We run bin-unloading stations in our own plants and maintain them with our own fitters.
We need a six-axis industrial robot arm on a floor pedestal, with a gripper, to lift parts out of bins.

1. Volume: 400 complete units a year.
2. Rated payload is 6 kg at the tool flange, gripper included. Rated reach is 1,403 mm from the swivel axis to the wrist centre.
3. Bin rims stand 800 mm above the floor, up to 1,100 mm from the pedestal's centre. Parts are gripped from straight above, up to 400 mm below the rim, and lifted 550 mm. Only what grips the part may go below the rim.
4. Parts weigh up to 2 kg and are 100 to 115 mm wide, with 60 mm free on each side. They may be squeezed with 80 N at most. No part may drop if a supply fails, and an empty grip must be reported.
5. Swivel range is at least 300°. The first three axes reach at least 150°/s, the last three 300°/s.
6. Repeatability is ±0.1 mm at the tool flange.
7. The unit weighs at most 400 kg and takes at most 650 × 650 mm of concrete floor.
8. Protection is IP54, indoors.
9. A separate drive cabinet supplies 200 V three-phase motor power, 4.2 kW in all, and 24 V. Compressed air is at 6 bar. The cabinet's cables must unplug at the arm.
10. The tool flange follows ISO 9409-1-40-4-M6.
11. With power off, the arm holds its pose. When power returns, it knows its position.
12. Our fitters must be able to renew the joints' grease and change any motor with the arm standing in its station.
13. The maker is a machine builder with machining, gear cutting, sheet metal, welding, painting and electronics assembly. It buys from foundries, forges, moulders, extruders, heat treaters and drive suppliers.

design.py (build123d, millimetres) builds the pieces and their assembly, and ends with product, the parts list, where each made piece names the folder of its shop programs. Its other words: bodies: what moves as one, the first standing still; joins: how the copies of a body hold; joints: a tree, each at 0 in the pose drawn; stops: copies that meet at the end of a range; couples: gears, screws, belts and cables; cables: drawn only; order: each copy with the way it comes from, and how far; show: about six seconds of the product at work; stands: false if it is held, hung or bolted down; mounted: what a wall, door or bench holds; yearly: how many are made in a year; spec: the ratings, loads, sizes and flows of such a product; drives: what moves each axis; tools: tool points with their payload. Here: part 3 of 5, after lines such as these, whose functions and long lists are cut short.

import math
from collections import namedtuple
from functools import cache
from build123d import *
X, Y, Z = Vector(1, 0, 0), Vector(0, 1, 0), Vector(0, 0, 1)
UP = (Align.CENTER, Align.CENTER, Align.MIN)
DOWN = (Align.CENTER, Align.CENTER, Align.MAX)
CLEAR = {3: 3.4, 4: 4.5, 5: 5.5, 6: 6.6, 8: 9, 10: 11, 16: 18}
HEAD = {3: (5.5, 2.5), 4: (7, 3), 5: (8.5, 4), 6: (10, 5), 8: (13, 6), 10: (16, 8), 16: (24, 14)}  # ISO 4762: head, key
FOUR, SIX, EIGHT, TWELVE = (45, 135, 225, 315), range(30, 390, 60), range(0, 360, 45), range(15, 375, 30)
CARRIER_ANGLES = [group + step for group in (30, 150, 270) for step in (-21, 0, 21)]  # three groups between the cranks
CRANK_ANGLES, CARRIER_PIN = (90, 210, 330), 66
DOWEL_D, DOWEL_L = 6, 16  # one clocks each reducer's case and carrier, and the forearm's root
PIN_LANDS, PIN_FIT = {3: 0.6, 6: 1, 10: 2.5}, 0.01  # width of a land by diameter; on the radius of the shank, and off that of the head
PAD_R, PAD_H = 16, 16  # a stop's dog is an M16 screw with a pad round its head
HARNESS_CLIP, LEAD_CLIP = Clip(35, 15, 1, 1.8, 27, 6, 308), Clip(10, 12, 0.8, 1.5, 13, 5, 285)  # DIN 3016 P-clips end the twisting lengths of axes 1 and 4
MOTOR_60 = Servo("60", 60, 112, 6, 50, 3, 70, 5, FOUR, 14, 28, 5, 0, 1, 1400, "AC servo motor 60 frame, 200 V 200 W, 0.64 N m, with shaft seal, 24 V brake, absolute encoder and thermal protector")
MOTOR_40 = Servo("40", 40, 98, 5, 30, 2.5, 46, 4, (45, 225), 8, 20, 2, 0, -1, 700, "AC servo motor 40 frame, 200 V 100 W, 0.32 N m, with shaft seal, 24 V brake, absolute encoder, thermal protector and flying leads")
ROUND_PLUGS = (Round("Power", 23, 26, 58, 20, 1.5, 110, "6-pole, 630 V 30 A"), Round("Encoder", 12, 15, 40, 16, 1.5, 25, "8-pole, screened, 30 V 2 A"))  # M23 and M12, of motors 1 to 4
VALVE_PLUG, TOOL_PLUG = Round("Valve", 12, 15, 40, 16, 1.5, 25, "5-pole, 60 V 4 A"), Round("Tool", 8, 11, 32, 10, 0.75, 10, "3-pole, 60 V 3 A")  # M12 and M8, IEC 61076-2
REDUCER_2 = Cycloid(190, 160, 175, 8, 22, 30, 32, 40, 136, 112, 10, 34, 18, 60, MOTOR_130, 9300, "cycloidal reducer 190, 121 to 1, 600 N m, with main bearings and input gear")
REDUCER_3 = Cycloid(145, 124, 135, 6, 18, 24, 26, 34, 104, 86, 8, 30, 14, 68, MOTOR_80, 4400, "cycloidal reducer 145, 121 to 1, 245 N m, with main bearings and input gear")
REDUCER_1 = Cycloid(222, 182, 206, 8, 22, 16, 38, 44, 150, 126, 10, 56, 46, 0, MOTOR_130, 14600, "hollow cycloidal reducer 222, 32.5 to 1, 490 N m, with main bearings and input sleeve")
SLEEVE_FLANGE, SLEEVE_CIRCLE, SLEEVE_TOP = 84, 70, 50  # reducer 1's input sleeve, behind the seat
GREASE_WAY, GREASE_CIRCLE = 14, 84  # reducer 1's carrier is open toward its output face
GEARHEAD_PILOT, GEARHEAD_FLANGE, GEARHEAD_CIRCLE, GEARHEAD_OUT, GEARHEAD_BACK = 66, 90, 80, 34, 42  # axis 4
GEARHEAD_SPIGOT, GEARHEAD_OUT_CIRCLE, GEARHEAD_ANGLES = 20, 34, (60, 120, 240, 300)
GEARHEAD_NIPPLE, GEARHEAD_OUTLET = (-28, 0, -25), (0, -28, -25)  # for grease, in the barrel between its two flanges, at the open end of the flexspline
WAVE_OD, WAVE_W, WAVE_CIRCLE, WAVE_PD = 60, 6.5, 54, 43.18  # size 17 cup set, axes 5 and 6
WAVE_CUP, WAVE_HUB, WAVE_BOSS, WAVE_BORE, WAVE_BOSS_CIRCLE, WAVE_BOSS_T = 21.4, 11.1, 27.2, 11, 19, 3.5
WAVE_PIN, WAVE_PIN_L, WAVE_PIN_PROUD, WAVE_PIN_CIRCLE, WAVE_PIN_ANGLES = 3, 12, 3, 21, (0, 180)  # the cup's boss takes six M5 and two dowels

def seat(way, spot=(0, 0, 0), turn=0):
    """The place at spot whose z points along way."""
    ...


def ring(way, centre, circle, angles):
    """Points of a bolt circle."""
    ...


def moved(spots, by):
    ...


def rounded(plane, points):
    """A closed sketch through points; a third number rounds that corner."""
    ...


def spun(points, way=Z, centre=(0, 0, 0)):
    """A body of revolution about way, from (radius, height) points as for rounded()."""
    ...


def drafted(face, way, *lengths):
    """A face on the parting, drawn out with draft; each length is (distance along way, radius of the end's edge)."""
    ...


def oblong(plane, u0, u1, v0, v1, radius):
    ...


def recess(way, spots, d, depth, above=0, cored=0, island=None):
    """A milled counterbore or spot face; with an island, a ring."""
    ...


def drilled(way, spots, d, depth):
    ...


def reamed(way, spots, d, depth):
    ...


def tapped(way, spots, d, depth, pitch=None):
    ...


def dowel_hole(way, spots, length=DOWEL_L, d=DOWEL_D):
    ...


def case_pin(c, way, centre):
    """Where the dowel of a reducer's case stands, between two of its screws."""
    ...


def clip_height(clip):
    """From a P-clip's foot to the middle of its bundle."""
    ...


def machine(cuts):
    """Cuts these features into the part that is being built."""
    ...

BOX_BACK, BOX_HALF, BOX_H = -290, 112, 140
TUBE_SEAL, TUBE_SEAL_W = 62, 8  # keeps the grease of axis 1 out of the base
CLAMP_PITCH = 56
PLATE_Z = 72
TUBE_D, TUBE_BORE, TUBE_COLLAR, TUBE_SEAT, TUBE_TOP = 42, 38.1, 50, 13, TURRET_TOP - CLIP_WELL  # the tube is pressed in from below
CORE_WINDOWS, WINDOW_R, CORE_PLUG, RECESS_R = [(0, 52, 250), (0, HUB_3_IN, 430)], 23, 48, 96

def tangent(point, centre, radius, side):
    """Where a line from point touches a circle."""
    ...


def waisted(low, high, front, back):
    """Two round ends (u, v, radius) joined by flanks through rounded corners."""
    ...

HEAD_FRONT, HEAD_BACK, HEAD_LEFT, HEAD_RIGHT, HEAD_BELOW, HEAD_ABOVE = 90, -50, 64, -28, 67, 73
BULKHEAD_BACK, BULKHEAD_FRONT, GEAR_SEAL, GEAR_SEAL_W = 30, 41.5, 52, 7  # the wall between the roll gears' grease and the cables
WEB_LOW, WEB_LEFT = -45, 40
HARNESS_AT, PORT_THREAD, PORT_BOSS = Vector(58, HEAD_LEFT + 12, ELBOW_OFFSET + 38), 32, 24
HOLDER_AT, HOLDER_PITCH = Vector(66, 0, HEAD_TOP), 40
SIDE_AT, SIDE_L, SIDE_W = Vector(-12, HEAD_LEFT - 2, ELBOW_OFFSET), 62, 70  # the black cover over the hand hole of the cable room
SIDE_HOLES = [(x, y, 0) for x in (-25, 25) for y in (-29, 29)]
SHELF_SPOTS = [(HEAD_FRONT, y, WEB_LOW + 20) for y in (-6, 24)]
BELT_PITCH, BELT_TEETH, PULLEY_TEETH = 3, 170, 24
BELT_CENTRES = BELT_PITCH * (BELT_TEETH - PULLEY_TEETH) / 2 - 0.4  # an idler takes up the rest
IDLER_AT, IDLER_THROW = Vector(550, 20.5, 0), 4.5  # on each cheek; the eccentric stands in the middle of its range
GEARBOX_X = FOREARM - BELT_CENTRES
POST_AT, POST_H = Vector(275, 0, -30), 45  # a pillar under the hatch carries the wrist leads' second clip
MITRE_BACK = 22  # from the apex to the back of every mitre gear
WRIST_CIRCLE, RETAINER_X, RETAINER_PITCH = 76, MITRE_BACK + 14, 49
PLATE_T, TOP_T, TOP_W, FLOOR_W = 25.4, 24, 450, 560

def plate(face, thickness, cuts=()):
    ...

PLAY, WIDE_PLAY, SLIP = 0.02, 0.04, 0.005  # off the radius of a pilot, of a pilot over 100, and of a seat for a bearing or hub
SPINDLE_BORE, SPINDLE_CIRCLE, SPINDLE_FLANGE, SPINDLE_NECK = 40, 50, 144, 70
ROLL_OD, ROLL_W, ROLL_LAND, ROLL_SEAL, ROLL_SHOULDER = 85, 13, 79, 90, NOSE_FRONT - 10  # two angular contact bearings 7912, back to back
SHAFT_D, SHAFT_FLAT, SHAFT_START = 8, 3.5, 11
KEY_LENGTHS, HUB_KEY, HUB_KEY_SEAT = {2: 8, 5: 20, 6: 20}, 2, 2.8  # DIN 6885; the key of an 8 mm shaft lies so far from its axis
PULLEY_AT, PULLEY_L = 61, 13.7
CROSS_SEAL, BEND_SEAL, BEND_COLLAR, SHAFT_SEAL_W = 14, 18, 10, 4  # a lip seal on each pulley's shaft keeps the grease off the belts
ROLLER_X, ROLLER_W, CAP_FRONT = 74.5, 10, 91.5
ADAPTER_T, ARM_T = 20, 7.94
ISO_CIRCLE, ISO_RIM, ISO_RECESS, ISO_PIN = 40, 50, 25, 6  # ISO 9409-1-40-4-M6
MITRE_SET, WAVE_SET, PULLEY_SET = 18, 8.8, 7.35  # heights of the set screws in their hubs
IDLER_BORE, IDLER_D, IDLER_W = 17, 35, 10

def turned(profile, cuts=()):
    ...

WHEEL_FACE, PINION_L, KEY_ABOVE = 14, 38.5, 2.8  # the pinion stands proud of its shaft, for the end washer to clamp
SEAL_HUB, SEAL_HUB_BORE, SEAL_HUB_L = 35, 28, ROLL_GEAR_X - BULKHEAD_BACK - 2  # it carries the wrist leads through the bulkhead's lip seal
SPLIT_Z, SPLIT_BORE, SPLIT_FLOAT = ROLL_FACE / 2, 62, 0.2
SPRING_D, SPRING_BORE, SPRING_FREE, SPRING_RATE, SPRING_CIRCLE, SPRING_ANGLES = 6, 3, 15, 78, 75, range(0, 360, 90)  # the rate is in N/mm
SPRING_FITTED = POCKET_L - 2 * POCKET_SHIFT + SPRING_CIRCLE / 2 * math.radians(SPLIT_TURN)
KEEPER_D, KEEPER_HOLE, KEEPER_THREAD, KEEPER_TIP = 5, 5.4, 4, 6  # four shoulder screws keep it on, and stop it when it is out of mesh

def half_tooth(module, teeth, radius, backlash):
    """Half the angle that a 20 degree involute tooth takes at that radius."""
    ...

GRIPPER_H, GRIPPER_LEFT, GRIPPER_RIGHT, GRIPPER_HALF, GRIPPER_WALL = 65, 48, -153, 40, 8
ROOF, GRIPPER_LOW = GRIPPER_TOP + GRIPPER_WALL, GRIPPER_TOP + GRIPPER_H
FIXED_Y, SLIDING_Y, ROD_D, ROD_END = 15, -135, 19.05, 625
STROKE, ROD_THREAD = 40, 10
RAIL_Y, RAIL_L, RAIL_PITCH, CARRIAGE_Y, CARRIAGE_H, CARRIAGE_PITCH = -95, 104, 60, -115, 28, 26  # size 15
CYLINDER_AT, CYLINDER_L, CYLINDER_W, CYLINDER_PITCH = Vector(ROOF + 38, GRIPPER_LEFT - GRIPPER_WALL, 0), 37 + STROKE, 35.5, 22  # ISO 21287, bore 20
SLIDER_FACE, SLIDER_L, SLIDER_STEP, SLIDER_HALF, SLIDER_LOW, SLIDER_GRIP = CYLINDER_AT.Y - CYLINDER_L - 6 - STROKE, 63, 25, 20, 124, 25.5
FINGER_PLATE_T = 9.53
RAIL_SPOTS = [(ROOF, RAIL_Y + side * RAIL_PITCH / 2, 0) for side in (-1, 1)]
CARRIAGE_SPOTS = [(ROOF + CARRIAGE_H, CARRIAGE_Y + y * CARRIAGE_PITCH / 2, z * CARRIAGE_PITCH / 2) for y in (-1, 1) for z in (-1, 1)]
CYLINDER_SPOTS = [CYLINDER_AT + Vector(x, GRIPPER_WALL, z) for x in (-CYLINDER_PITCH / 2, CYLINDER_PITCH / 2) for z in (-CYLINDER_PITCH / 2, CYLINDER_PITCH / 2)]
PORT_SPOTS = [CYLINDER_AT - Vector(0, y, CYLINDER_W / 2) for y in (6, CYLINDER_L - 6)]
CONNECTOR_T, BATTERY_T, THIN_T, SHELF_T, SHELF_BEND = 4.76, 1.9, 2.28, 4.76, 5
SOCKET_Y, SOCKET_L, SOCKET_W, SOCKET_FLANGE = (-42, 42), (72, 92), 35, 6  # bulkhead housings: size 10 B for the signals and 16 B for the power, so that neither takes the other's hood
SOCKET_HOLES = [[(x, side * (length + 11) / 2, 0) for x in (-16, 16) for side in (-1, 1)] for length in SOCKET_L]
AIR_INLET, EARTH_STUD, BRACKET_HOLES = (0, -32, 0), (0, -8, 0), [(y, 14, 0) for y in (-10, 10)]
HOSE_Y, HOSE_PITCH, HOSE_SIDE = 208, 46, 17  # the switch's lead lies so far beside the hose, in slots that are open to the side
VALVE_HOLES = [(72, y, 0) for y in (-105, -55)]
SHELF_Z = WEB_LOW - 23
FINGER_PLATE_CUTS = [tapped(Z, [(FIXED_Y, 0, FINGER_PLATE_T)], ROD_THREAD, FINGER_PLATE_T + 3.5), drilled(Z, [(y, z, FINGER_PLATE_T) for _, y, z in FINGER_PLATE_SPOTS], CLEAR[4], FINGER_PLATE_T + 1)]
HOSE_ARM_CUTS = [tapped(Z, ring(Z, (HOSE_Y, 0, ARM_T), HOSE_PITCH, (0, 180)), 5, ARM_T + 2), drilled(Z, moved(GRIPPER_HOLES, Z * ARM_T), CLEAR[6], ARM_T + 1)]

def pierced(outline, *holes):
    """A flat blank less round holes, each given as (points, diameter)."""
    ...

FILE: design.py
def side_cover_flat():
    return pierced(oblong(Plane.XY, -SIDE_L / 2, SIDE_L / 2, -SIDE_W / 2, SIDE_W / 2, 6), (SIDE_HOLES, CLEAR[4]))


def make_side_cover():
    return plate(side_cover_flat(), BATTERY_T)


def retainer_flat():
    with BuildSketch() as blank:
        SlotOverall(57, 10, rotation=90)
        Circle(14)
        fillet(vertices().filter_by(lambda v: 5 < abs(v.Y) < 20), 3)
    return pierced(blank.face(), ([(0, 0)], 19), ([(0, side * RETAINER_PITCH / 2) for side in (-1, 1)], CLEAR[3]))


def make_retainer():
    return plate(retainer_flat(), THIN_T)


def finger_plate_flat():
    return oblong(Plane.XY, -40, GRIPPER_LEFT, -GRIPPER_HALF, GRIPPER_HALF, 4)


def make_finger_plate():
    return plate(finger_plate_flat(), FINGER_PLATE_T, FINGER_PLATE_CUTS)


def hose_arm_flat():
    with BuildSketch() as outline:
        add(waisted((0, 0, 42), (HOSE_Y, 0, 31), [(70, -17, 25), (HOSE_Y - 50, -17, 25)], [(HOSE_Y - 50, 17, 25), (70, 17, 25)]))
        with Locations((HOSE_Y, -2 * HOSE_SIDE)):
            SlotCenterToCenter(2 * HOSE_SIDE - 2, 8, rotation=90, mode=Mode.SUBTRACT)
    return pierced(outline.face(), ([(0, 0)], ISO_RECESS + 0.4), ([(HOSE_Y, 0)], 18))


def make_hose_arm():
    return plate(hose_arm_flat(), ARM_T, HOSE_ARM_CUTS)


SHELF_EDGE = HEAD_FRONT + SHELF_T + SHELF_BEND  # where the bend begins
SHELF_LEG, SHELF_TOP = (-22, 38), WEB_LOW + 31
SHELF_OUTLINE = [(SHELF_EDGE, SHELF_LEG[1]), (130, SHELF_LEG[1], 6), (130, -122, 6), (54, -122, 6), (54, -30, 6), (SHELF_EDGE + 5, -30, 3), (SHELF_EDGE + 5, SHELF_LEG[0], 3), (SHELF_EDGE, SHELF_LEG[0])]


def angle_piece(floor, z, back, leg, top, cuts):
    """A flat floor at z, with a leg bent up at its rear edge: the leg's back is at x = back, and it spans leg along y."""
    bend = (back + SHELF_T + SHELF_BEND, z + SHELF_T + SHELF_BEND)
    with BuildPart() as piece:
        extrude(Plane.XY.offset(z) * floor, amount=SHELF_T, dir=Z)
        with BuildSketch(Plane.XZ.offset(-leg[0])):
            with Locations(bend):
                Circle(SHELF_BEND + SHELF_T)
                Circle(SHELF_BEND, mode=Mode.SUBTRACT)
                Rectangle(20, 20, align=Align.MAX, mode=Mode.INTERSECT)
            with Locations((back, bend[1])):
                Rectangle(SHELF_T, top - bend[1], align=Align.MIN)
        extrude(amount=leg[0] - leg[1])
        machine(cuts)
    return piece.part


def make_valve_shelf():
    floor = pierced(rounded(Plane.XY, SHELF_OUTLINE), (VALVE_HOLES, CLEAR[4]))
    return angle_piece(floor, SHELF_Z, HEAD_FRONT, SHELF_LEG, SHELF_TOP, [drilled(X, moved(SHELF_SPOTS, X * SHELF_T), CLEAR[6], SHELF_T + 1)])


BRACKET_Z, BRACKET_TOP, BRACKET_LEG = 32, 68, (-20, 20)
RELIEF_AT = Vector(-205, 0, BRACKET_Z + SHELF_T)  # the foot of the harness's clamp
RELIEF_SPOTS = ring(Z, RELIEF_AT, CLAMP_PITCH, (90, 270))
BRACKET_SPOTS = [(BOX_BACK + SHELF_T, y, PLATE_Z - z) for y, z, _ in BRACKET_HOLES]
BRACKET_SIDE = [(BOX_BACK + SHELF_T + SHELF_BEND, BRACKET_LEG[1]), (RELIEF_AT.X - 32, BRACKET_LEG[1], 6), (RELIEF_AT.X - 14, 37, 6), (RELIEF_AT.X + 14, 37, 6)]
BRACKET_OUTLINE = BRACKET_SIDE + [(x, -y, *radius) for x, y, *radius in BRACKET_SIDE[::-1]]
BRACKET_CUTS = [tapped(Z, RELIEF_SPOTS, 6, SHELF_T + 2.5)]

def make_clamp_bracket():
    """Carries the harness's clamp behind the connector plate, and comes out with that plate."""
    return angle_piece(rounded(Plane.XY, BRACKET_OUTLINE), BRACKET_Z, BOX_BACK, BRACKET_LEG, BRACKET_TOP, [*BRACKET_CUTS, drilled(X, BRACKET_SPOTS, CLEAR[5], SHELF_T + 1)])


# ---------------------------------------------------------------- bought: fasteners
def hex_socket(key, top, deep):
    with BuildSketch(Plane.XY.offset(top)) as socket:
        RegularPolygon(key / 2, 6, major_radius=False)
    return extrude(socket.sketch, amount=-deep, mode=Mode.SUBTRACT)


@cache
def make_cap_screw(d, length):
    head, key = HEAD[d]
    with BuildPart() as screw:
        add(turned([(0, -length), (d / 2, -length, 0.1 * d), (d / 2, 0), (head / 2, 0), (head / 2, d, 0.1 * d), (0, d)]))
        hex_socket(key, d, 0.55 * d)
    return screw.part


@cache
def make_button_screw(d, length):
    head = (0.95 if d < 6 else 0.875) * d
    with BuildPart() as screw:
        add(spun([(0, -length), (d / 2, -length), (d / 2, 0), (head, 0), (head, 0.1 * d), (0.6 * head, 0.55 * d, 0.5 * d), (0, 0.55 * d)]))
        hex_socket(math.ceil(1.25 * d) / 2, 0.55 * d, 0.35 * d)
    return screw.part


def make_set_screw(d, length):
    with BuildPart() as screw:
        add(turned([(0, -length), (d / 2, -length, min(0.1 * d, 0.6)), (d / 2, 0), (0, 0)]))
        hex_socket(d / 2, 0, 0.39 * length)
    return screw.part


def hexagon(across, low, high):
    with BuildSketch(Plane.XY.offset(low)) as head:
        RegularPolygon(across / 2, 6, major_radius=False)
    return extrude(head.sketch, amount=high - low)


def make_base_bolt():
    with BuildPart() as bolt:
        add(turned([(0, -50), (8, -50, 0.6), (8, 0), (0, 0)]))
        hexagon(24, 0, 10)
    return bolt.part


def make_lock_nut(d, across):
    with BuildPart() as nut:
        hexagon(across, 0, d / 2)
        Hole(d / 2)
    return nut.part


def make_shoulder_screw():
    r, end = KEEPER_THREAD / 2, -SPLIT_Z - KEEPER_TIP
    with BuildPart() as screw:
        add(turned([(0, end), (r, end, 0.4), (r, -SPLIT_Z), (KEEPER_D / 2, -SPLIT_Z), (KEEPER_D / 2, 0), (4.5, 0), (4.5, 3.5, 0.4), (0, 3.5)]))
        hex_socket(2.5, 3.5, 2.2)
    return screw.part


def make_die_spring():
    """As it is fitted, with its ends ground flat."""
    pitch, wire = SPRING_FITTED / 8, 1.25
    with BuildPart() as spring:
        with BuildLine() as coil:
            Helix(pitch, SPRING_FITTED + 2 * pitch, (SPRING_D + SPRING_BORE) / 4, center=(0, 0, -pitch))
        with BuildSketch(Plane.XZ):
            with Locations(((SPRING_D + SPRING_BORE) / 4, -pitch)):
                Rectangle((SPRING_D - SPRING_BORE) / 2 - 0.1, wire)
        sweep(path=coil.line, is_frenet=True)
        Box(2 * SPRING_D, 2 * SPRING_D, SPRING_FITTED, align=UP, mode=Mode.INTERSECT)
    return spring.part


POST_CUTS = [tapped(Z, [(0, 0, POST_H)], LEAD_CLIP.screw, 10)]


def make_clip_pillar():
    with BuildPart() as pillar:
        add(turned([(0, -8), (LEAD_CLIP.screw / 2, -8, 0.5), (LEAD_CLIP.screw / 2, 0), (0, 0)]))
        hexagon(10, 0, POST_H)
        machine(POST_CUTS)
    return pillar.part


def make_edge_bush(hole, flange):
    """A soft bush that lines the mouth of a steel bore; z = 0 is that mouth."""
    r = hole / 2
    return spun([(r - 1.5, -12), (r + 0.15, -12), (r + 0.15, 0), (flange / 2, 0), (flange / 2, 2.5, 0.5), (r - 1.5, 2.5, 2)])


WASHER_T = 1.6


def make_sleeve(bore, outside, length):
    return turned([(bore / 2, 0), (outside / 2, 0), (outside / 2, length), (bore / 2, length)])


def make_anchor():
    """An M16 floor anchor with washer and nut; z = 0 is the plate's top."""
    with BuildPart() as anchor:
        add(turned([(0, -PLATE_T), (8, -PLATE_T), (8, 0), (15, 0), (15, 3), (8, 3), (8, 34, 1.5), (0, 34)]))
        hexagon(24, 3, 17.8)
    return anchor.part


def make_pin(d, length):
    return turned([(0, 0), (d / 2, 0, 0.1 * d), (d / 2, length, 0.1 * d), (0, length)])


def make_diamond_pin(d, length, shank):
    """A round shank to press in, and a head that four flats leave two lands of, on the y axis."""
    r, land = d / 2, PIN_LANDS[d] / 2
    with BuildPart() as pin:
        add(turned([(0, 0), (r + PIN_FIT, 0, 0.1 * d), (r + PIN_FIT, shank), (r - PIN_FIT, shank), (r - PIN_FIT, length, 0.1 * d), (0, length)]))
        with BuildSketch(Plane.XY.offset(shank)):
            Circle(d)
            Polygon((0.7 * r, 0), (land, r), (-land, r), (-0.7 * r, 0), (-land, -r), (land, -r), align=None, mode=Mode.SUBTRACT)
        extrude(amount=length - shank, mode=Mode.SUBTRACT)
    return pin.part


def make_stud(d, length):
    return turned([(0, -length), (d / 2, -length, 0.6), (d / 2, 0, 0.6), (0, 0)])


def make_key(width):
    """A DIN 6885 A key as it lies in a shaft along z, its underside on x = 0."""
    with BuildPart() as key:
        with BuildSketch(Plane.YZ):
            SlotOverall(KEY_LENGTHS[width], width, rotation=90)
        extrude(amount=width)
    return key.part


def make_nipple():
    with BuildPart() as nipple:
        add(turned([(1.25, -5.5), (3, -5.5, 0.6), (3, 3), (2.45, 4.4), (2.45, 5.8), (3.25, 6.8), (3.25, 7.9), (1.6, 10.5), (0, 10.5), (0, 3), (1.25, 3)]))
        hexagon(7, 0, 3)
    return nipple.part


def make_plug(d, length, collar):
    with BuildPart() as plug:
        add(turned([(0, -length), (d / 2, -length, 0.6), (d / 2, 0), (collar / 2, 0), (collar / 2, 3, 0.5), (0, 3)]))
        hex_socket(d / 2, 3, d / 2)
    return plug.part


def make_core_plug():
    r = CORE_PLUG / 2 + 0.04  # it is driven in
    return spun([(r - 1.5, 0), (r, 0), (r, -11, 3), (0, -11), (0, -9.5), (r - 1.5, -9.5, 1.5)])


LUG_T, LUG_REACH, LUG_BARREL = 0.8, 16, 3.2


def make_lug():
    """A ring terminal on its serrated washer; the crimp barrel lies along x."""
    with BuildPart() as lug:
        Cylinder(4, 2 * LUG_T, align=UP)
        with Locations((0, 0, LUG_T)):
            Box(9, 4, LUG_T, align=(Align.MIN, Align.CENTER, Align.MIN))
        add(spun([(1.5, 7), (2.4, 7), (2.4, LUG_REACH), (1.5, LUG_REACH)], X, (0, 0, LUG_BARREL)))
        Cylinder(2.15, 2 * LUG_T, align=UP, mode=Mode.SUBTRACT)
    return lug.part


def make_stop_pad():
    """A soft sleeve over the head of the M16 screw that is a stop's dog."""
    return turned([(11.8, 0), (PAD_R, 0, 1), (PAD_R, PAD_H, 1), (11.8, PAD_H)])


def make_gland(thread, across, bore, high):
    with BuildPart() as gland:
        add(spun([(bore / 2, -8), (thread / 2, -8), (thread / 2, 0.25 * high), (0.56 * across, 0.25 * high), (0.56 * across, high, 0.17 * across), (bore / 2, high)]))
        hexagon(across, 0, 0.17 * high)
        Hole(bore / 2)
    return gland.part


def make_air_inlet():
    """An M12 bulkhead fitting that takes a 6 mm tube at both ends."""
    with BuildPart() as fitting:
        add(turned([(0, -24), (5.2, -24, 0.5), (5.2, -10), (6, -10), (6, 0), (7.4, 0), (7.4, 17), (8, 17), (8, 19), (0, 19)]))
        hexagon(15, 0, 13)
        Hole(2)
        machine([drilled(Z, [(0, 0, 19)], 6, 12), drilled(-Z, [(0, 0, -24)], 6, 14)])
    return fitting.part


BRANCH_L, BRANCH_AT, BRANCH_REACH = 46, 31, 15


def make_branch_fitting(body):
    """An M5 stem with a swivel head that takes one 4 mm tube at its end and one at its side: the tee, or the check valve with its pilot port."""
    with BuildPart() as fitting:
        add(turned([(0, -3.5), (2.5, -3.5), (2.5, 0), (4.5, 0), (4.5, 23), (body / 2, 24), (body / 2, BRANCH_L, 1), (0, BRANCH_L)]))
        hexagon(9, 0, 13)
        add(spun([(0, 0), (4.5, 0), (4.5, BRANCH_REACH), (0, BRANCH_REACH)], X, (0, 0, BRANCH_AT)))
        Hole(1)
        machine([drilled(Z, [(0, 0, BRANCH_L)], 4, 12), drilled(X, [(BRANCH_REACH, 0, BRANCH_AT)], 4, 8), drilled(X, [(BRANCH_REACH, 0, BRANCH_AT)], 2, BRANCH_REACH)])
    return fitting.part


# ---------------------------------------------------------------- bought: bearings and seals
BEARINGS = {"685": (5, 11, 5), "688": (8, 16, 5), "608": (8, 22, 7), "6003": (IDLER_BORE, IDLER_D, IDLER_W), "6806": (30, 42, 7), "6812": (60, 78, 10), "7912": (60, ROLL_OD, ROLL_W)}
ROLLER = (40, 65, ROLLER_W)


def make_small_ring(name, outer):
    bore, outside, width = BEARINGS[name]
    split = bore + 0.32 * (outside - bore)
    if not outer:
        return make_sleeve(bore, split, width)
    lip = outside / 2 - 0.17 * (outside - bore)
    return turned([(split / 2 + 0.1, 0.3), (lip, 0.3), (lip, 0), (outside / 2, 0), (outside / 2, width), (lip, width), (lip, width - 0.3), (split / 2 + 0.1, width - 0.3)])


def make_thin_ring(sizes, outer, angular=False):
    """An angular contact bearing's outer ring is open on z = 0."""
    bore, outside, width = sizes
    circle, ball = (bore + outside) / 2, (outside - bore) / 4
    inside, out = (circle + 0.6 * ball, outside) if outer else (bore, circle - 0.6 * ball)
    with BuildPart() as race:
        with BuildSketch(Plane.XZ):
            with Locations(((inside + out) / 4, width / 2)):
                Rectangle((out - inside) / 2, width)
            chamfer(vertices(), 0.04 * width)
            with Locations((circle / 2, width / 2)):
                Circle(0.52 * ball, mode=Mode.SUBTRACT)
                if angular:
                    Rectangle(0.94 * ball, width, align=(Align.CENTER, Align.MAX), mode=Mode.SUBTRACT)
        revolve(axis=Axis.Z)
    return race.part


def make_balls(sizes, count):
    bore, outside, width = sizes
    circle, ball = (bore + outside) / 2, (outside - bore) / 4
    with BuildPart() as balls:
        with BuildSketch(Plane.XZ):  # the cage
            with Locations((circle / 2, width / 2 + 0.2 * ball)):
                Rectangle(0.35 * ball, 0.8 * ball)
        revolve(axis=Axis.Z)
        with Locations((0, 0, width / 2)):
            with PolarLocations(circle / 2, count):
                Sphere(ball / 2)
    return balls.part


def make_roller_ring(outer):
    bore, outside, width = ROLLER
    mid, half = (bore + outside) / 4, width / 2
    if outer:
        return turned([(mid + 0.6, 0), (outside / 2, 0, 0.4), (outside / 2, width, 0.4), (mid + 0.6, width), (mid + 0.6, half + 2.7), (mid + 3.3, half), (mid + 0.6, half - 2.7)])
    return turned([(bore / 2, 0, 0.4), (mid - 0.6, 0), (mid - 0.6, half - 3.85), (mid + 3.25, half), (mid - 0.6, half + 3.85), (mid - 0.6, width), (bore / 2, width, 0.4)])


SEALS = {"roll": (SPINDLE_NECK, ROLL_SEAL, 7), "bend": (65, 80, 7), "support": (SEAL_HUB, GEAR_SEAL, GEAR_SEAL_W), "flange": (50, 62, 5), "tube": (TUBE_D, TUBE_SEAL, TUBE_SEAL_W)}
FAST_SEALS = {"cross": (SHAFT_D, CROSS_SEAL, SHAFT_SEAL_W), "bend": (BEND_COLLAR, BEND_SEAL, SHAFT_SEAL_W)}  # 2.5 m/s at the most


def make_seal(d, outside, w):
    """A lip seal, its air side on z = 0."""
    r, h = d / 2, (outside - d) / 2
    shell = [(0.93, 0), (1, 0.1), (1, 0.9), (0.93, 1), (0.76, 1), (0.72, 0.95), (0.72, 0.28)]
    lip = [(0.3, 0.28), (0.25, 0.42), (0.3, 0.56), (0.36, 0.8), (0.3, 0.95), (0.23, 0.95), (0, 0.72), (0.205, 0.28), (0.22, 0)]
    return turned([*[(r + a * h, b * w) for a, b in shell], *[(r + a * w, b * w) for a, b in lip]])


O_RING, O_GROOVE, O_DEPTH = 3, 2.5, 10  # cord, groove depth, and its middle below the seat


def make_o_ring(bore, cord):
    with BuildPart() as seal:
        Torus((bore + cord) / 2, cord / 2)
    return seal.part


# ---------------------------------------------------------------- bought: servo motors; the flange's face is z = 0, the shaft points up
def motor_front(m):
    return m.spigot + 3


def socket_size(m, encoder):
    return ROUND_PLUGS[encoder].body if m.side > 40 else 8


def motor_socket(m, encoder):
    """The mouth of the angled power socket or encoder socket, looking out; a 40 frame's flying lead leaves there."""
    half = socket_size(m, encoder) / 2
    return seat(m.outlet * Y, (m.side / 2 + half + (2 if m.side > 40 else 0), m.outlet * half, -m.length * (0.9 if encoder else 0.68)))


def housing_cuts(m):
    return [tapped(m.outlet * Y, [motor_socket(m, encoder).position], plug.thread, 9, pitch=1) for encoder, plug in enumerate(ROUND_PLUGS) if m.side > 40]


def make_motor_housing(m):
    s, l, journal, pilot = m.side, m.length, m.shaft / 2 + 1.5, m.pilot / 2 - (WIDE_PLAY if m.pilot > 100 else PLAY)
    with BuildPart() as housing:
        with BuildSketch():
            Rectangle(s, s)
            chamfer(vertices(), 0.05 * s)
        extrude(amount=-m.flange)
        with BuildSketch(Plane.XY.offset(-m.flange)):
            Rectangle(s - 1, s - 1)
            chamfer(vertices(), 0.12 * s)
            with PolarLocations(m.circle / 2 + 0.1 * s, 4, start_angle=45):  # grooves for the screws' driver
                SlotCenterToCenter(0.2 * s, HEAD[m.screw][0] + 1.5, mode=Mode.SUBTRACT)
            with PolarLocations(s / 2, 4):  # cooling grooves
                with Locations((0, -0.17 * s), (0, 0.17 * s)):
                    Rectangle(0.05 * s, 0.03 * s, mode=Mode.SUBTRACT)
        extrude(amount=m.flange - 0.82 * l)
        add(spun([(0, -l), (0.44 * s, -l, 0.06 * s), (0.45 * s, -0.82 * l), (0, -0.82 * l)]))  # encoder cap
        add(turned([(0, 0), (pilot, 0), (pilot, m.spigot, 0.5), (0, m.spigot)]))
        for encoder in (0, 1):
            spot, size = motor_socket(m, encoder).position, socket_size(m, encoder)
            with Locations((0.38 * s, 0, spot.Z)):
                Box(spot.X + size / 2 - 0.38 * s, size, size, align=(Align.MIN, Align.CENTER, Align.CENTER))
        seat_r, front = 1.7 * journal, m.flange
        add(spun([(0, m.spigot), (journal + 0.2, m.spigot), (journal + 0.2, 0), (seat_r, 0), (seat_r, -front), (0.41 * s, -front), (0.41 * s, -0.76 * l), (seat_r, -0.76 * l),
                  (seat_r, -0.83 * l), (0.39 * s, -0.83 * l), (0.39 * s, 3 - l), (0, 3 - l)]), mode=Mode.SUBTRACT)
        machine([drilled(-Z, ring(Z, (0, 0, -m.flange), m.circle, m.angles), CLEAR[m.screw], m.flange + 1), *housing_cuts(m)])
    return housing.part


def make_motor_stator(m):
    s, first, last = m.side, -m.flange - 2, -0.58 * m.length
    turns = 0.07 * m.length  # end windings
    return turned([(0.27 * s, first, 0.02 * s), (0.37 * s, first, 0.02 * s), (0.37 * s, first - turns), (0.41 * s, first - turns), (0.41 * s, last + turns), (0.37 * s, last + turns),
                   (0.37 * s, last, 0.02 * s), (0.27 * s, last, 0.02 * s), (0.27 * s, last + turns), (0.25 * s, last + turns), (0.25 * s, first - turns), (0.27 * s, first - turns)])


def make_motor_brake(m):
    """Magnet body, armature and pressure plate, with the slot that the rotor's friction disc runs in."""
    s, l, bore = m.side, m.length, m.shaft / 2 + 2.5
    return turned([(bore, -0.6 * l), (0.38 * s, -0.6 * l), (0.38 * s, -0.76 * l), (bore, -0.76 * l), (bore, -0.655 * l), (0.33 * s, -0.655 * l), (0.33 * s, -0.625 * l), (bore, -0.625 * l)])


def make_motor_encoder(m):
    s, l = m.side, m.length
    with BuildPart() as encoder:
        add(turned([(0, -0.92 * l), (0.39 * s, -0.92 * l), (0.39 * s, -0.92 * l - 1.6), (0, -0.92 * l - 1.6)]))
        with Locations((0.2 * s, 0, -0.92 * l)):  # the reader
            Box(0.14 * s, 0.14 * s, 0.02 * l, align=UP)
    return encoder.part


def make_motor_bearing(m):
    journal = m.shaft / 2 + 1.5
    return make_sleeve(2 * journal + 0.06, 3.4 * journal, m.flange)


def rotor_cuts(m):
    return [tapped(Z, [(0, 0, m.reach)], m.thread, 2.2 * m.thread + 2)] if m.thread else []


def key_place(m):
    """An 8 mm shaft has its key opposite the flat for the set screw."""
    return Rot(0, 0, 180 if m.shaft == SHAFT_D else 0) * Pos(m.shaft / 2 - 0.6 * m.key, 0, m.reach - KEY_LENGTHS[m.key] / 2 - 2)


def make_motor_rotor(m):
    s, l, journal = m.side, m.length, m.shaft / 2 + 1.5
    magnets, disc = (-m.flange - 2 - 0.07 * l, -0.51 * l), (-0.625 * l - 0.2, -0.655 * l + 0.2)
    with BuildPart() as rotor:
        add(turned([(0, m.reach), (m.shaft / 2 - SLIP, m.reach, 0.5), (m.shaft / 2 - SLIP, motor_front(m)), (journal, motor_front(m)), (journal, magnets[0]), (0.25 * s - 0.5, magnets[0]),
                    (0.25 * s - 0.5, magnets[1]), (journal, magnets[1]), (journal, disc[0]), (0.32 * s, disc[0]), (0.32 * s, disc[1]), (journal, disc[1]), (journal, -0.88 * l),
                    (0.27 * s, -0.88 * l), (0.27 * s, -0.89 * l), (0, -0.89 * l)], rotor_cuts(m)))
        add(make_key(m.key).moved(key_place(m)), mode=Mode.SUBTRACT)
        if m.shaft == SHAFT_D:
            with Locations((SHAFT_FLAT, 0, m.reach)):
                Box(2, m.shaft, 12, align=(Align.MIN, Align.CENTER, Align.MAX), mode=Mode.SUBTRACT)
    return rotor.part


# ---------------------------------------------------------------- bought: reducers
CRANK_R = {REDUCER_1: 52, REDUCER_2: 32, REDUCER_3: 24}


def make_reducer_case(c):
    r, bore, groove = c.body / 2 - WIDE_PLAY, c.carrier / 2 + 0.3, c.body / 2 - O_GROOVE
    with BuildPart() as case:
        add(turned([(bore, -c.below), (r, -c.below, 1), (r, -O_DEPTH - 2), (groove, -O_DEPTH - 2), (groove, -O_DEPTH + 2), (r, -O_DEPTH + 2), (r, 0), (c.od / 2, 0, 0.5), (c.od / 2, c.flange, 0.5),
                    (r, c.flange), (r, c.top, 1), (bore, c.top), (bore, c.flange - 4), (bore + 4, c.flange - 4), (bore + 4, -4), (bore, -4)],
                   [drilled(Z, ring(Z, (0, 0, c.flange), c.circle, EIGHT if c is REDUCER_1 else TWELVE), CLEAR[c.screw], c.flange + 1),
                    dowel_hole(-Z, case_pin(c, Z, (0, 0, 0)), DOWEL_L + 2)]))
    return case.part


def carrier_cuts(c):
    return [tapped(Z, ring(Z, (0, 0, c.out), c.out_circle, CARRIER_ANGLES), c.out_screw, 2 * c.out_screw), dowel_hole(Z, ring(Z, (0, 0, c.out), c.out_circle, [CARRIER_PIN]), DOWEL_L + 2)]


def make_reducer_carrier(c):
    """The carrier with its two cycloid discs and three cranks."""
    r, crank, hollow = c.carrier / 2 - WIDE_PLAY, CRANK_R[c], c is REDUCER_1
    mid, back = c.flange / 2 - 4, -c.below - (0 if hollow else 6)
    inside = [(c.stem / 2, c.out), (c.stem / 2, 0), (c.sleeve / 2 + 5, 0), (c.sleeve / 2 + 5, -8.1), (c.sleeve / 2 + 0.3, -8.1), (c.sleeve / 2 + 0.3, back)] if hollow else [(c.stem / 2 + 1, c.out), (c.stem / 2 + 1, c.motor.reach + 6 - c.gap), (c.sleeve / 2 + 1, c.motor.reach + 6 - c.gap), (c.sleeve / 2 + 1, back)]
    gear = crank - (c.sleeve if hollow else c.stem) / 2 - 0.3
    level = back - 10 if hollow else c.out - 18
    with BuildPart() as carrier:
        add(turned([*inside, (r, back, 1), (r, -3.7), (r + 4, -3.7), (r + 4, mid - 0.5), (r - 6, mid - 0.5), (r - 6, mid + 0.5), (r + 4, mid + 0.5), (r + 4, c.flange - 4.3), (r, c.flange - 4.3), (r, c.out, 1)],
                   carrier_cuts(c)))
        if hollow:
            machine([drilled(Z, ring(Z, (0, 0, c.out), GREASE_CIRCLE, [angle - 60 for angle in CRANK_ANGLES]), GREASE_WAY, c.out - back + 1)])
        with Locations((0, 0, level - 2)):
            if not hollow:
                with PolarLocations(crank, 3, start_angle=CRANK_ANGLES[0]):
                    Cylinder(gear + 1.5, 30, align=UP, mode=Mode.SUBTRACT)
            with PolarLocations(crank, 3, start_angle=CRANK_ANGLES[0]):
                Cylinder(0.35 * gear, 14, align=UP)
                with Locations((0, 0, 2)):
                    Cylinder(gear, 8, align=UP)
    return carrier.part


INPUT_TOP = {REDUCER_2: 31, REDUCER_3: 27}


def make_input_gear(c):
    m, low = c.motor, motor_front(c.motor) + 1 - c.gap
    end = m.reach - c.gap
    with BuildPart() as gear:
        add(turned([(m.shaft / 2, low, 0.5), (c.sleeve / 2, low, 0.5), (c.sleeve / 2, end + 4, 1), (c.stem / 2, end + 4), (c.stem / 2, INPUT_TOP[c], 0.5), (CLEAR[m.thread] / 2, INPUT_TOP[c]), (CLEAR[m.thread] / 2, end), (m.shaft / 2, end)]))
        with Locations((0, 0, low)):
            Box(m.shaft / 2 + KEY_ABOVE, m.key, end - low, align=(Align.MIN, Align.CENTER, Align.MIN), mode=Mode.SUBTRACT)
    return gear.part


SLEEVE_CUTS = [tapped(-Z, ring(Z, (0, 0, -SLEEVE_TOP), SLEEVE_CIRCLE, SIX), 5, 9)]


def make_input_sleeve():
    r, bore = REDUCER_1.sleeve / 2, REDUCER_1.stem / 2
    return turned([(bore, -0.1), (r + 4.95, -0.1), (r + 4.95, -8), (r, -8), (r, 9 - SLEEVE_TOP), (SLEEVE_FLANGE / 2, 9 - SLEEVE_TOP), (SLEEVE_FLANGE / 2, -SLEEVE_TOP), (r - PLAY, -SLEEVE_TOP), (r - PLAY, -SLEEVE_TOP - 5, 0.5), (bore, -SLEEVE_TOP - 5)], SLEEVE_CUTS)


GEARHEAD_CUTS = [drilled(-Z, ring(Z, (0, 0, -8), GEARHEAD_CIRCLE, GEARHEAD_ANGLES), CLEAR[5], 9), tapped(-Z, ring(Z, (0, 0, -GEARHEAD_BACK), MOTOR_60.circle, FOUR), 5, 11),
                 recess(-X, [GEARHEAD_NIPPLE], 12, 0, above=3), tapped(-X, [GEARHEAD_NIPPLE], 6, 9), recess(-Y, [GEARHEAD_OUTLET], 12, 0, above=3), tapped(-Y, [GEARHEAD_OUTLET], 8, 9)]
GEARHEAD_OUT_CUTS = [tapped(Z, ring(Z, (0, 0, GEARHEAD_OUT), GEARHEAD_OUT_CIRCLE, SIX), 4, 10)]


def make_gearhead_housing():
    r = GEARHEAD_PILOT / 2 - PLAY
    with BuildPart() as housing:
        with BuildSketch(Plane.XY.offset(-GEARHEAD_BACK)):
            RectangleRounded(MOTOR_60.side, MOTOR_60.side, 3)
        extrude(amount=10)
        add(turned([(0, 10 - GEARHEAD_BACK), (29, 10 - GEARHEAD_BACK), (29, -8), (GEARHEAD_FLANGE / 2, -8, 0.5), (GEARHEAD_FLANGE / 2, 0), (r, 0), (r, 28, 1), (0, 28)]))
        add(spun([(0, -GEARHEAD_BACK), (MOTOR_60.pilot / 2, -GEARHEAD_BACK), (MOTOR_60.pilot / 2, 4 - GEARHEAD_BACK), (21.8, 4 - GEARHEAD_BACK), (21.8, -12), (23, -12), (23, 12), (24.2, 12),
                  (24.2, 16), (27.2, 19), (24.2, 22), (24.2, 29), (0, 29)]), mode=Mode.SUBTRACT)
        machine(GEARHEAD_CUTS)
    return housing.part


def make_gearhead_output():
    """The flexspline's cup and the output flange on its crossed rollers."""
    return turned([(0, 14), (20.8, 14), (20.8, -20), (21.5, -20), (21.5, 12.3), (24, 12.3), (24, 16.1), (26.9, 19), (24, 21.9), (24, GEARHEAD_OUT, 0.5), (GEARHEAD_SPIGOT / 2 - PLAY, GEARHEAD_OUT),
                   (GEARHEAD_SPIGOT / 2 - PLAY, GEARHEAD_OUT + 5, 0.5), (0, GEARHEAD_OUT + 5)], GEARHEAD_OUT_CUTS)


def make_gearhead_input():
    m, low = MOTOR_60, motor_front(MOTOR_60) - GEARHEAD_BACK
    with BuildPart() as hub:
        add(turned([(m.shaft / 2, low, 0.5), (12.5, low), (12.5, -20), (20.5, -20), (20.5, -13), (m.shaft / 2, -13)]))
        with Locations((0, 0, low)):
            Box(m.shaft / 2 + 2.3, m.key, 30, align=(Align.MIN, Align.CENTER, Align.MIN), mode=Mode.SUBTRACT)
    return hub.part


def make_circular_spline():
    r = WAVE_OD / 2 - PLAY
    return turned([(0.501 * WAVE_PD, 0), (r, 0, 0.6), (r, WAVE_W, 0.6), (0.501 * WAVE_PD, WAVE_W)], [drilled(Z, ring(Z, (0, 0, WAVE_W), WAVE_CIRCLE, TWELVE), 3.5, WAVE_W + 1)])


def make_flexspline():
    r, t, low, boss = 0.4965 * WAVE_PD, 0.5, -WAVE_CUP, WAVE_BOSS / 2
    return turned([(WAVE_BORE / 2, low), (boss, low), (boss, low + t / 2), (r - 4 * t, low + t / 2), (r - t / 2, low + 4 * t), (r - t / 2, -t), (r, 0), (r, WAVE_W), (r - 1.5 * t, WAVE_W),
                   (r - 1.5 * t, low + 4.5 * t), (r - 4.5 * t, low + 1.5 * t), (boss, low + 1.5 * t), (boss, low + WAVE_BOSS_T), (WAVE_BORE / 2, low + WAVE_BOSS_T)],
                  [drilled(Z, ring(Z, (0, 0, low + WAVE_BOSS_T), WAVE_BOSS_CIRCLE, SIX), CLEAR[5], WAVE_BOSS_T + 1),
                   reamed(Z, ring(Z, (0, 0, low + WAVE_BOSS_T), WAVE_PIN_CIRCLE, WAVE_PIN_ANGLES), WAVE_PIN, WAVE_BOSS_T + 1)])


def set_screw_cuts(radius, height):
    return [tapped(X, [(radius, 0, height)], 3, radius - 3)]


def hub_keyway():
    """Cuts the keyway, opposite the set screw, into the hub that is being built."""
    extrude(rounded(Plane.XY, [(x, side * HUB_KEY / 2) for x, side in ((0, 1), (-SHAFT_D / 2 - 1, 1), (-SHAFT_D / 2 - 1, -1), (0, -1))]), amount=MITRE_BACK, both=True, mode=Mode.SUBTRACT)


WAVE_CUTS = set_screw_cuts(9.4, WAVE_SET)


def make_wave_generator():
    r, race = 0.475 * WAVE_PD, 0.41 * WAVE_PD
    with BuildPart() as cam:
        add(turned([(SHAFT_D / 2, 0), (race - 1.2, 0), (race - 1.2, WAVE_W - 0.3), (9.4, WAVE_W - 0.3), (9.4, WAVE_HUB), (SHAFT_D / 2, WAVE_HUB)], WAVE_CUTS))
        with Locations((0, 0, WAVE_W / 2)):  # an open bearing: grease passes between its balls
            with PolarLocations(race, 23):
                Sphere(1.5)
        add(make_sleeve(2 * (race + 1.2), 2 * r, WAVE_W - 0.3))
        hub_keyway()
    return cam.part


# ---------------------------------------------------------------- bought: wrist transmission
MITRE_TEETH, MITRE_HUB = 18, {1: 7.5, 1.5: 10}


def make_mitre(module):
    """A straight mitre gear: the apex is the origin, the back looks along z, and one tooth lies over x."""
    half = math.sqrt(0.5)
    cone, toe = module * MITRE_TEETH / 2 / half, 0.74

    def heel(height, across=0.0):
        return Vector((cone + height) * half, across, (cone - height) * half)

    flank = []
    for height in (-1.4 * module, -0.7 * module, 0, 0.5 * module, module):
        angle = half_tooth(module, MITRE_TEETH / half, cone + height, 0.12 * module)
        flank.append(((cone + height) * math.cos(angle) - cone, (cone + height) * math.sin(angle)))
    outline = [heel(h, a) for h, a in flank] + [heel(h, -a) for h, a in flank[::-1]]
    tooth = Solid.make_loft([Wire.make_polygon([p * f for p in outline]) for f in (toe, 1)], ruled=True)
    root, hub = heel(-1.25 * module), MITRE_HUB[module]
    with BuildPart() as gear:
        add(turned([(SHAFT_D / 2, root.Z * (toe - 0.01)), (root.X * (toe - 0.01), root.Z * (toe - 0.01)), (root.X * 1.01, root.Z * 1.01), (hub, root.Z * 1.01 + 0.7), (hub, MITRE_BACK - 1, 0.4),
                    (6, MITRE_BACK - 1), (6, MITRE_BACK), (SHAFT_D / 2, MITRE_BACK)], set_screw_cuts(hub, MITRE_SET)))
        with PolarLocations(0, MITRE_TEETH):
            add(tooth)
        hub_keyway()
    return gear.part


PULLEY_R, PULLEY_FLANGE, BELT_W = 11.08, 1.2, 9  # HTD 3M, 24 teeth
PULLEY_CUTS = set_screw_cuts(PULLEY_R, PULLEY_SET)


def make_pulley():
    first, last = 1 + PULLEY_FLANGE, PULLEY_L - PULLEY_FLANGE
    with BuildPart() as pulley:
        add(turned([(SHAFT_D / 2, 0), (6, 0), (6, 1), (13, 1), (13, first), (PULLEY_R, first), (PULLEY_R, last), (13, last), (13, PULLEY_L), (SHAFT_D / 2, PULLEY_L)]))
        with BuildSketch(Plane.XY.offset(first)):
            with PolarLocations(PULLEY_R, PULLEY_TEETH, start_angle=180 / PULLEY_TEETH):
                add(rounded(Plane.XY, [(0.3, 1.1), (-1.28, 0.92, 0.85), (-1.28, -0.92, 0.85), (0.3, -1.1)]))
        extrude(amount=last - first, mode=Mode.SUBTRACT)
        machine(PULLEY_CUTS)
        hub_keyway()
    return pulley.part


BELT_R, BELT_BACK = BELT_PITCH * PULLEY_TEETH / (2 * math.pi), 0.8


def belt_line(r):
    """The strand under the idler, the far bend, the straight strand and the near bend, at that radius from the pulleys' middles."""
    far, idler, span = BELT_CENTRES * X, IDLER_AT - GEARBOX_X * X, BELT_R + BELT_BACK + IDLER_D / 2
    off, onto = [Vector(tangent(tuple(idler - centre), (0, 0), span, side)) / span for centre, side in ((Vector(), 1), (far, -1))]
    dip = [idler - way * (span - r) for way in (off, onto)]
    with BuildLine() as strand:
        RadiusArc(r * Y, r * off, r)
        Line(r * off, dip[0])
        RadiusArc(*dip, r - span)
        Line(dip[1], far + r * onto)
        RadiusArc(far + r * onto, far + r * Y, r)
    return [Wire(strand.edges()), Edge.make_three_point_arc(far + r * Y, far + r * X, far - r * Y), Edge.make_line(far - r * Y, -r * Y), Edge.make_three_point_arc(-r * Y, -r * X, r * Y)]


def make_belt():
    tooth, corners = [(-1, -0.38), (-0.7, -1.15), (-0.3, -1.53), (0.3, -1.53), (0.7, -1.15), (1, -0.38)], []
    for stretch in belt_line(BELT_R):
        count = round(stretch.length / BELT_PITCH)
        shares = [((k + 0.5 + u / BELT_PITCH) / count, out) for k in range(count) for u, out in tooth]
        corners += [stretch @ share + Z.cross(stretch % share) * out for share, out in shares]
    back = Wire([edge for stretch in belt_line(BELT_R + BELT_BACK) for edge in stretch.edges()])
    with BuildPart() as belt:
        extrude(Face(back, [Wire.make_polygon(corners)]), amount=BELT_W / 2, both=True)
    return belt.part


# ---------------------------------------------------------------- bought: harness and air
CONDUIT_D, HOSE_D, CLAMP_H = 36, 25, 24
SOCKET_H, HOOD_H, HOOD_OUTLET, HOOD_EAR, ROUND_SOCKET_H = 22, 36, 19, 8, 14


def keyed_mouth(z, length, play=0):
    w, l = 16 - play, length / 2 - 5 - play
    return rounded(Plane.XY.offset(z), [(-w, -l), (w, -l), (w, l - 6), (w - 6, l), (-w, l)])


def lock_spots(k, z):
    """The two screws that lock a hood to its socket."""
    return [(0, y, z) for _, y, _ in SOCKET_HOLES[k][:2]]


def socket_cuts(k):
    return [drilled(Z, moved(SOCKET_HOLES[k], SOCKET_FLANGE * Z), CLEAR[4], SOCKET_FLANGE + 1), tapped(Z, lock_spots(k, SOCKET_H), 5, 11)]


def make_socket(k):
    length = SOCKET_L[k]
    with BuildPart() as socket:
        with BuildSketch():
            RectangleRounded(43, length + 21, 4)
        extrude(amount=SOCKET_FLANGE)
        with BuildSketch():
            RectangleRounded(41, length + 1, 4)
            RectangleRounded(14, length + 21, 3)
        extrude(amount=SOCKET_H)
        with BuildSketch():  # the insert, with its crimp contacts inside the base
            RectangleRounded(SOCKET_W - 2, length - 8, 3)
        extrude(amount=-14)
        extrude(keyed_mouth(SOCKET_H, length), amount=12, dir=-Z, mode=Mode.SUBTRACT)
        machine(socket_cuts(k))
    return socket.part


def make_hood(k):
    length = SOCKET_L[k]
    with BuildPart() as hood:
        add(drafted(oblong(Plane.XY, -21.5, 21.5, -length / 2 - 0.5, length / 2 + 0.5, 5), Z, (HOOD_H, 4)))
        with BuildSketch():
            RectangleRounded(14, length + 21, 3)
        extrude(amount=HOOD_EAR)
        extrude(keyed_mouth(0, length, 0.05), amount=11, dir=-Z)
        with Locations((0, HOOD_OUTLET, HOOD_H)):
            add(make_gland(25, 28, 19, 24))
        machine([drilled(Z, lock_spots(k, HOOD_EAR), CLEAR[5], HOOD_EAR + 1)])
    return hood.part


def round_socket_cuts(plug):
    return [tapped(Z, [(0, 0, ROUND_SOCKET_H)], plug.thread, 9, pitch=1)]


def make_round_socket(plug):
    """A panel socket; z = 0 is the cover's top."""
    with BuildPart() as socket:
        add(turned([(0, -8), (plug.mount / 2, -8, 0.6), (plug.mount / 2, 0), (plug.body / 2, 0), (plug.body / 2, ROUND_SOCKET_H), (0, ROUND_SOCKET_H)]))
        hexagon(max(plug.body, plug.mount + 3) + 0.5, 0, 4)
        machine(round_socket_cuts(plug))
    return socket.part


def make_round_plug(plug):
    """Coupling ring, body and cable nut; z = 0 is the socket's mouth."""
    r, l = plug.body / 2, plug.length
    return turned([(0, -8), (plug.thread / 2, -8, 0.5), (plug.thread / 2, 0), (r, 0, 0.5), (r, 0.3 * l, 0.5), (0.85 * r, 0.3 * l), (0.85 * r, 0.75 * l), (0.92 * r, 0.75 * l), (0.92 * r, l, 0.3 * r), (0, l)])


INLINE_X, INLINE_L, INLINE_H, INLINE_W = 366, 36, 10, (10, 8)  # the plugs of motors 5 and 6 lie on motor 5, under the service cover
INLINE_Y, INLINE_Z = ((5, 14), (-13, -4)), (MOTOR_40.side - 1) / 2  # for each motor: power, encoder


def make_inline_connector(encoder):
    """A plug and its socket as they are mated, with the latch on top."""
    with BuildPart() as pair:
        Box(INLINE_L / 2, INLINE_W[encoder], INLINE_H, align=UP)
        with Locations((0, 0, 0.7)):
            Box(INLINE_L, INLINE_W[encoder] - 1.4, INLINE_H - 1.4, align=UP)
        with Locations((INLINE_L / 4, 0, INLINE_H - 1)):
            Box(10, 4, 2.5, align=UP)
    return pair.part


def make_cable_tie():
    """Round motor 5 and the four connectors on it."""
    side, corner = INLINE_Z, INLINE_Z - 0.12 * MOTOR_40.side
    half = [(corner, -side), (side, -corner), (side, corner), (sum(INLINE_W), side + INLINE_H)]
    inside = rounded(Plane.YZ, half + [(-y, z) for y, z in half[::-1]])
    with BuildPart() as tie:
        extrude(Face(inside.outer_wire().offset_2d(1.2), [inside.outer_wire()]), amount=2.4, both=True)
        with Locations((0, 0, side + INLINE_H + 0.5)):
            Box(7, 7, 5, align=UP)
    return tie.part


def make_conduit_clamp():
    with BuildPart() as clamp:
        extrude(rounded(Plane.XZ, [(-36, 0), (36, 0), (36, 30, 6), (22, 2 * CLAMP_H, 12), (-22, 2 * CLAMP_H, 12), (-36, 30, 6)]), amount=13, both=True)
        with Locations(seat(Y, (0, 0, CLAMP_H))):
            Cylinder(CONDUIT_D / 2, 30, mode=Mode.SUBTRACT)
        spots = ring(Z, (0, 0, 10), CLAMP_PITCH, (0, 180))
        machine([recess(Z, spots, 11, 0, above=45), drilled(Z, spots, CLEAR[6], 11)])
    return clamp.part


def clip_grip(clip):
    """The height of a P-clip's two legs under the screw's head."""
    return 2 * clip.band + 0.2

def make_clip_band(clip):
    """A P-clip drawn shut: its foot is z = 0, the bundle runs along y, and the screw stands at the origin."""
    t, high, end = clip.band, clip_height(clip), clip.width / 2
    r, bend, upper = high - t / 2, 1.5 + t / 2, clip_grip(clip) - t / 2  # to the middle of the band
    fall = math.asin((high - upper - bend) / (r + bend))
    knee = (r + bend) * math.cos(fall) - clip.reach
    with BuildPart() as band:
        with BuildLine(Plane.XZ) as path:
            Line((end, t / 2), (-clip.reach, t / 2))
            CenterArc((-clip.reach, high), r, -90, -270 - math.degrees(fall))
            CenterArc((knee, upper + bend), bend, 180 - math.degrees(fall), 90 + math.degrees(fall))
            Line((knee, upper), (end, upper))
        with BuildSketch(Plane(origin=(end, 0, t / 2), x_dir=Y, z_dir=-X)):
            Rectangle(clip.width, t)
        sweep(path=path.line)
        Cylinder(clip.screw / 2 + 0.2, 2 * clip_grip(clip), mode=Mode.SUBTRACT)
        fillet(band.edges().filter_by(Axis.Z).group_by(Axis.X)[-1], 0.4 * clip.width)
    return band.part


def make_clip_liner(clip):
    r, half, under, high = clip.d / 2, clip.width / 2, clip.d / 2 + clip.liner, clip_height(clip)
    side = [(half + 1.2, r), (half + 1.2, high), (half, high), (half, under)]
    with BuildPart() as liner:
        channel = rounded(Plane.YZ.offset(-clip.reach), [(y, high - radius) for y, radius in side] + [(-y, high - radius) for y, radius in side[::-1]])
        revolve(channel, axis=Axis((-clip.reach, 0, high), Y), revolution_arc=clip.arc)
    return liner.part


CONDUIT_FITTING_H = 34


def make_conduit_fitting():
    with BuildPart() as fitting:
        add(spun([(0, -7), (PORT_THREAD / 2, -7), (PORT_THREAD / 2, 0), (19, 0), (19, 10), (22, 12), (22, CONDUIT_FITTING_H, 3), (0, CONDUIT_FITTING_H)]))
        hexagon(39, 0, 8)
        Hole(13.5)
        with Locations((0, 0, CONDUIT_FITTING_H)):
            Hole(CONDUIT_D / 2, 18)
    return fitting.part


HOLDER_EYE, HOLDER_WAY = Vector(82, 0, 56), Vector(math.cos(math.radians(30)), 0, math.sin(math.radians(30)))


HOLDER_CLIP = Vector(100, -17, 16)


def lead_slot(plane):
    """The flared mouth, along the plane's x, by which a 4 mm lead is pushed sideways into its seat."""
    return rounded(plane, [(0, -1.6), (2.5, -1.6), (8, -3), (8, 3), (2.5, 1.6), (0, 1.6)])


def make_hose_holder():
    """A foot, an arm that reaches over the nose, a ball clamp for the tool hose, and an open clip for the switch's lead."""
    with BuildPart() as holder:
        add(drafted(oblong(Plane.XY, -18, 18, -28, 28, 6), Z, (8, 1)))
        extrude(rounded(Plane.XZ, [(-16, 8), (125, 8, 5), (125, 28, 5), (HOLDER_EYE.X, HOLDER_EYE.Z - 10), (HOLDER_EYE.X - 40, 30, 12), (-16, 18, 4)]), amount=13, both=True)
        with Locations(Plane(origin=HOLDER_EYE, z_dir=HOLDER_WAY)):
            add(spun([(0, -24), (25, -24, 4), (35, -6, 10), (35, 6, 10), (25, 24, 4), (0, 24)]))
            Cylinder(HOSE_D / 2 + 0.5, 90, mode=Mode.SUBTRACT)
        add(spun([(2, -6), (6, -6), (6, 6), (2, 6)], X, HOLDER_CLIP))
        extrude(lead_slot(Plane(origin=HOLDER_CLIP, x_dir=-Y, z_dir=X)), amount=7, both=True, mode=Mode.SUBTRACT)
        machine([drilled(Z, ring(Z, (0, 0, 8), HOLDER_PITCH, (90, 270)), CLEAR[5], 9)])
    return holder.part


HOSE_END_H = 30


def make_hose_end():
    with BuildPart() as holder:
        add(drafted(oblong(Plane.XY, -33, 33, -24, 24, 14), Z, (HOSE_END_H, 6)))
        Hole(9)
        with Locations((0, 0, HOSE_END_H)):
            Hole(HOSE_D / 2 + 0.2, 20)
        spots = ring(Z, (0, 0, 8), HOSE_PITCH, (0, 180))
        machine([recess(Z, spots, 9.5, 0, above=HOSE_END_H), drilled(Z, spots, CLEAR[5], 9), drilled(Z, [(0, HOSE_SIDE, HOSE_END_H)], 4, HOSE_END_H + 1)])
        extrude(lead_slot(Plane(origin=(0, HOSE_SIDE, 0), x_dir=Y, z_dir=Z)), amount=HOSE_END_H, dir=Z, mode=Mode.SUBTRACT)
    return holder.part


VALVE_SOCKET = Vector(40, 20, -30)
VALVE_CUTS = [tapped(Z, VALVE_HOLES, 4, 9), tapped(-X, [VALVE_SOCKET], VALVE_PLUG.thread, 9, pitch=1)]
VALVE_PORTS = [Vector(70, y, -54) for y in (-76, -56, -36)]


def make_valve():
    """A 5/2 valve on its sub-base, with coil, socket and fittings; z = 0 is the shelf's underside."""
    with BuildPart() as valve:
        add(drafted(oblong(Plane.XY, 46, 88, -126, -26, 3), Z, (-40, 2)))
        add(drafted(oblong(Plane.XY.offset(-8), 52, 86, -30, 40, 4), Z, (-36, 3)))
        with Locations(seat(X, VALVE_SOCKET)):
            Cylinder(VALVE_PLUG.body / 2, ROUND_SOCKET_H, align=UP)
        with Locations(*VALVE_PORTS):
            Cylinder(6, 18, align=UP)
        machine(VALVE_CUTS)
    return valve.part


# ---------------------------------------------------------------- bought: gripper
SENSOR_IN, SENSOR_OUT = GRIPPER_HALF - SLIDER_HALF - 1, 19  # its face is set 1 mm off the slider
SENSOR_CUTS = [tapped(Z, [(0, 0, SENSOR_OUT)], TOOL_PLUG.thread, 9, pitch=1)]
TIP_L, TIP_T = 80, 1.5


def make_finger_tip():
    """A rubber cap; z = 0 is the rod's end."""
    r = ROD_D / 2
    return spun([(0, 0), (r - 0.2, 0), (r - 0.2, -TIP_L), (r + TIP_T, -TIP_L), (r + TIP_T, TIP_T, 2), (0, TIP_T)])


def make_sensor():
    with BuildPart() as sensor:
        Cylinder(4, SENSOR_IN, align=DOWN)
        Cylinder(4, SENSOR_OUT, align=UP)
        hexagon(13, 0, 4)  # its outer nut
        with Locations((0, 0, SENSOR_OUT)):  # its socket
            Cylinder(TOOL_PLUG.body / 2, 13, align=DOWN)
        machine(SENSOR_CUTS)
    return sensor.part


RAIL_GRIP = 9.7
CARRIAGE_CUTS = [tapped(X, CARRIAGE_SPOTS, 4, 5)]
CYLINDER_CUTS = [tapped(Y, moved(CYLINDER_SPOTS, -Y * GRIPPER_WALL), 5, 10), tapped(-Z, PORT_SPOTS, 5, 4.5)]


def rail_section(play):
    half = [(0, 7.5), (5, 7.5), (7, 5.5), (9.5, 5.5), (11.5, 7.5), (15 + play, 7.5)]
    return [(ROOF + h, w + play) for h, w in half] + [(ROOF + h, -w - play) for h, w in half[::-1]]


def make_rail():
    with BuildPart() as rail:
        extrude(rounded(Plane.XZ.offset(-RAIL_Y), rail_section(0)), amount=RAIL_L / 2, both=True)
        spots = moved(RAIL_SPOTS, X * RAIL_GRIP)
        machine([recess(X, spots, 7.5, 0, above=6), drilled(X, spots, CLEAR[4], RAIL_GRIP + 1)])
    return rail.part


def make_carriage():
    plane = Plane.XZ.offset(-CARRIAGE_Y)
    with BuildPart() as carriage:
        extrude(oblong(plane, ROOF + 4.3, ROOF + CARRIAGE_H, -17, 17, 0.5), amount=19.7, both=True)
        extrude(oblong(plane, ROOF + 4.8, ROOF + CARRIAGE_H - 1, -16.5, 16.5, 2), amount=30.7, both=True)  # end caps
        extrude(rounded(plane, rail_section(0.03)), amount=31, both=True, mode=Mode.SUBTRACT)
        machine(CARRIAGE_CUTS)
    return carriage.part


PISTON_AT, PISTON_L, PISTON_SHOULDER = 12 + STROKE, 12, CYLINDER_AT.Y - SLIDER_FACE
PISTON_CUTS = [tapped(Z, [(0, 0, PISTON_SHOULDER)], 6, 12)]


def make_cylinder_body():
    with BuildPart() as body:
        extrude(oblong(Plane(seat(-Y, CYLINDER_AT)), -CYLINDER_W / 2, CYLINDER_W / 2, -CYLINDER_W / 2, CYLINDER_W / 2, 4), amount=CYLINDER_L, dir=-Y)
        add(spun([(0, 4), (8, 4), (8, PISTON_AT - STROKE), (10, PISTON_AT - STROKE), (10, PISTON_AT + PISTON_L), (8, PISTON_AT + PISTON_L), (8, CYLINDER_L - 4), (5.05, CYLINDER_L - 4),
                  (5.05, CYLINDER_L), (0, CYLINDER_L)], -Y, CYLINDER_AT), mode=Mode.SUBTRACT)
        machine([*CYLINDER_CUTS, drilled(-Z, PORT_SPOTS, 2, 11)])
    return body.part


def make_cylinder_rod():
    return turned([(0, PISTON_AT), (9.95, PISTON_AT), (9.95, PISTON_AT + PISTON_L), (5, PISTON_AT + PISTON_L), (5, PISTON_SHOULDER, 0.5), (0, PISTON_SHOULDER)], PISTON_CUTS)
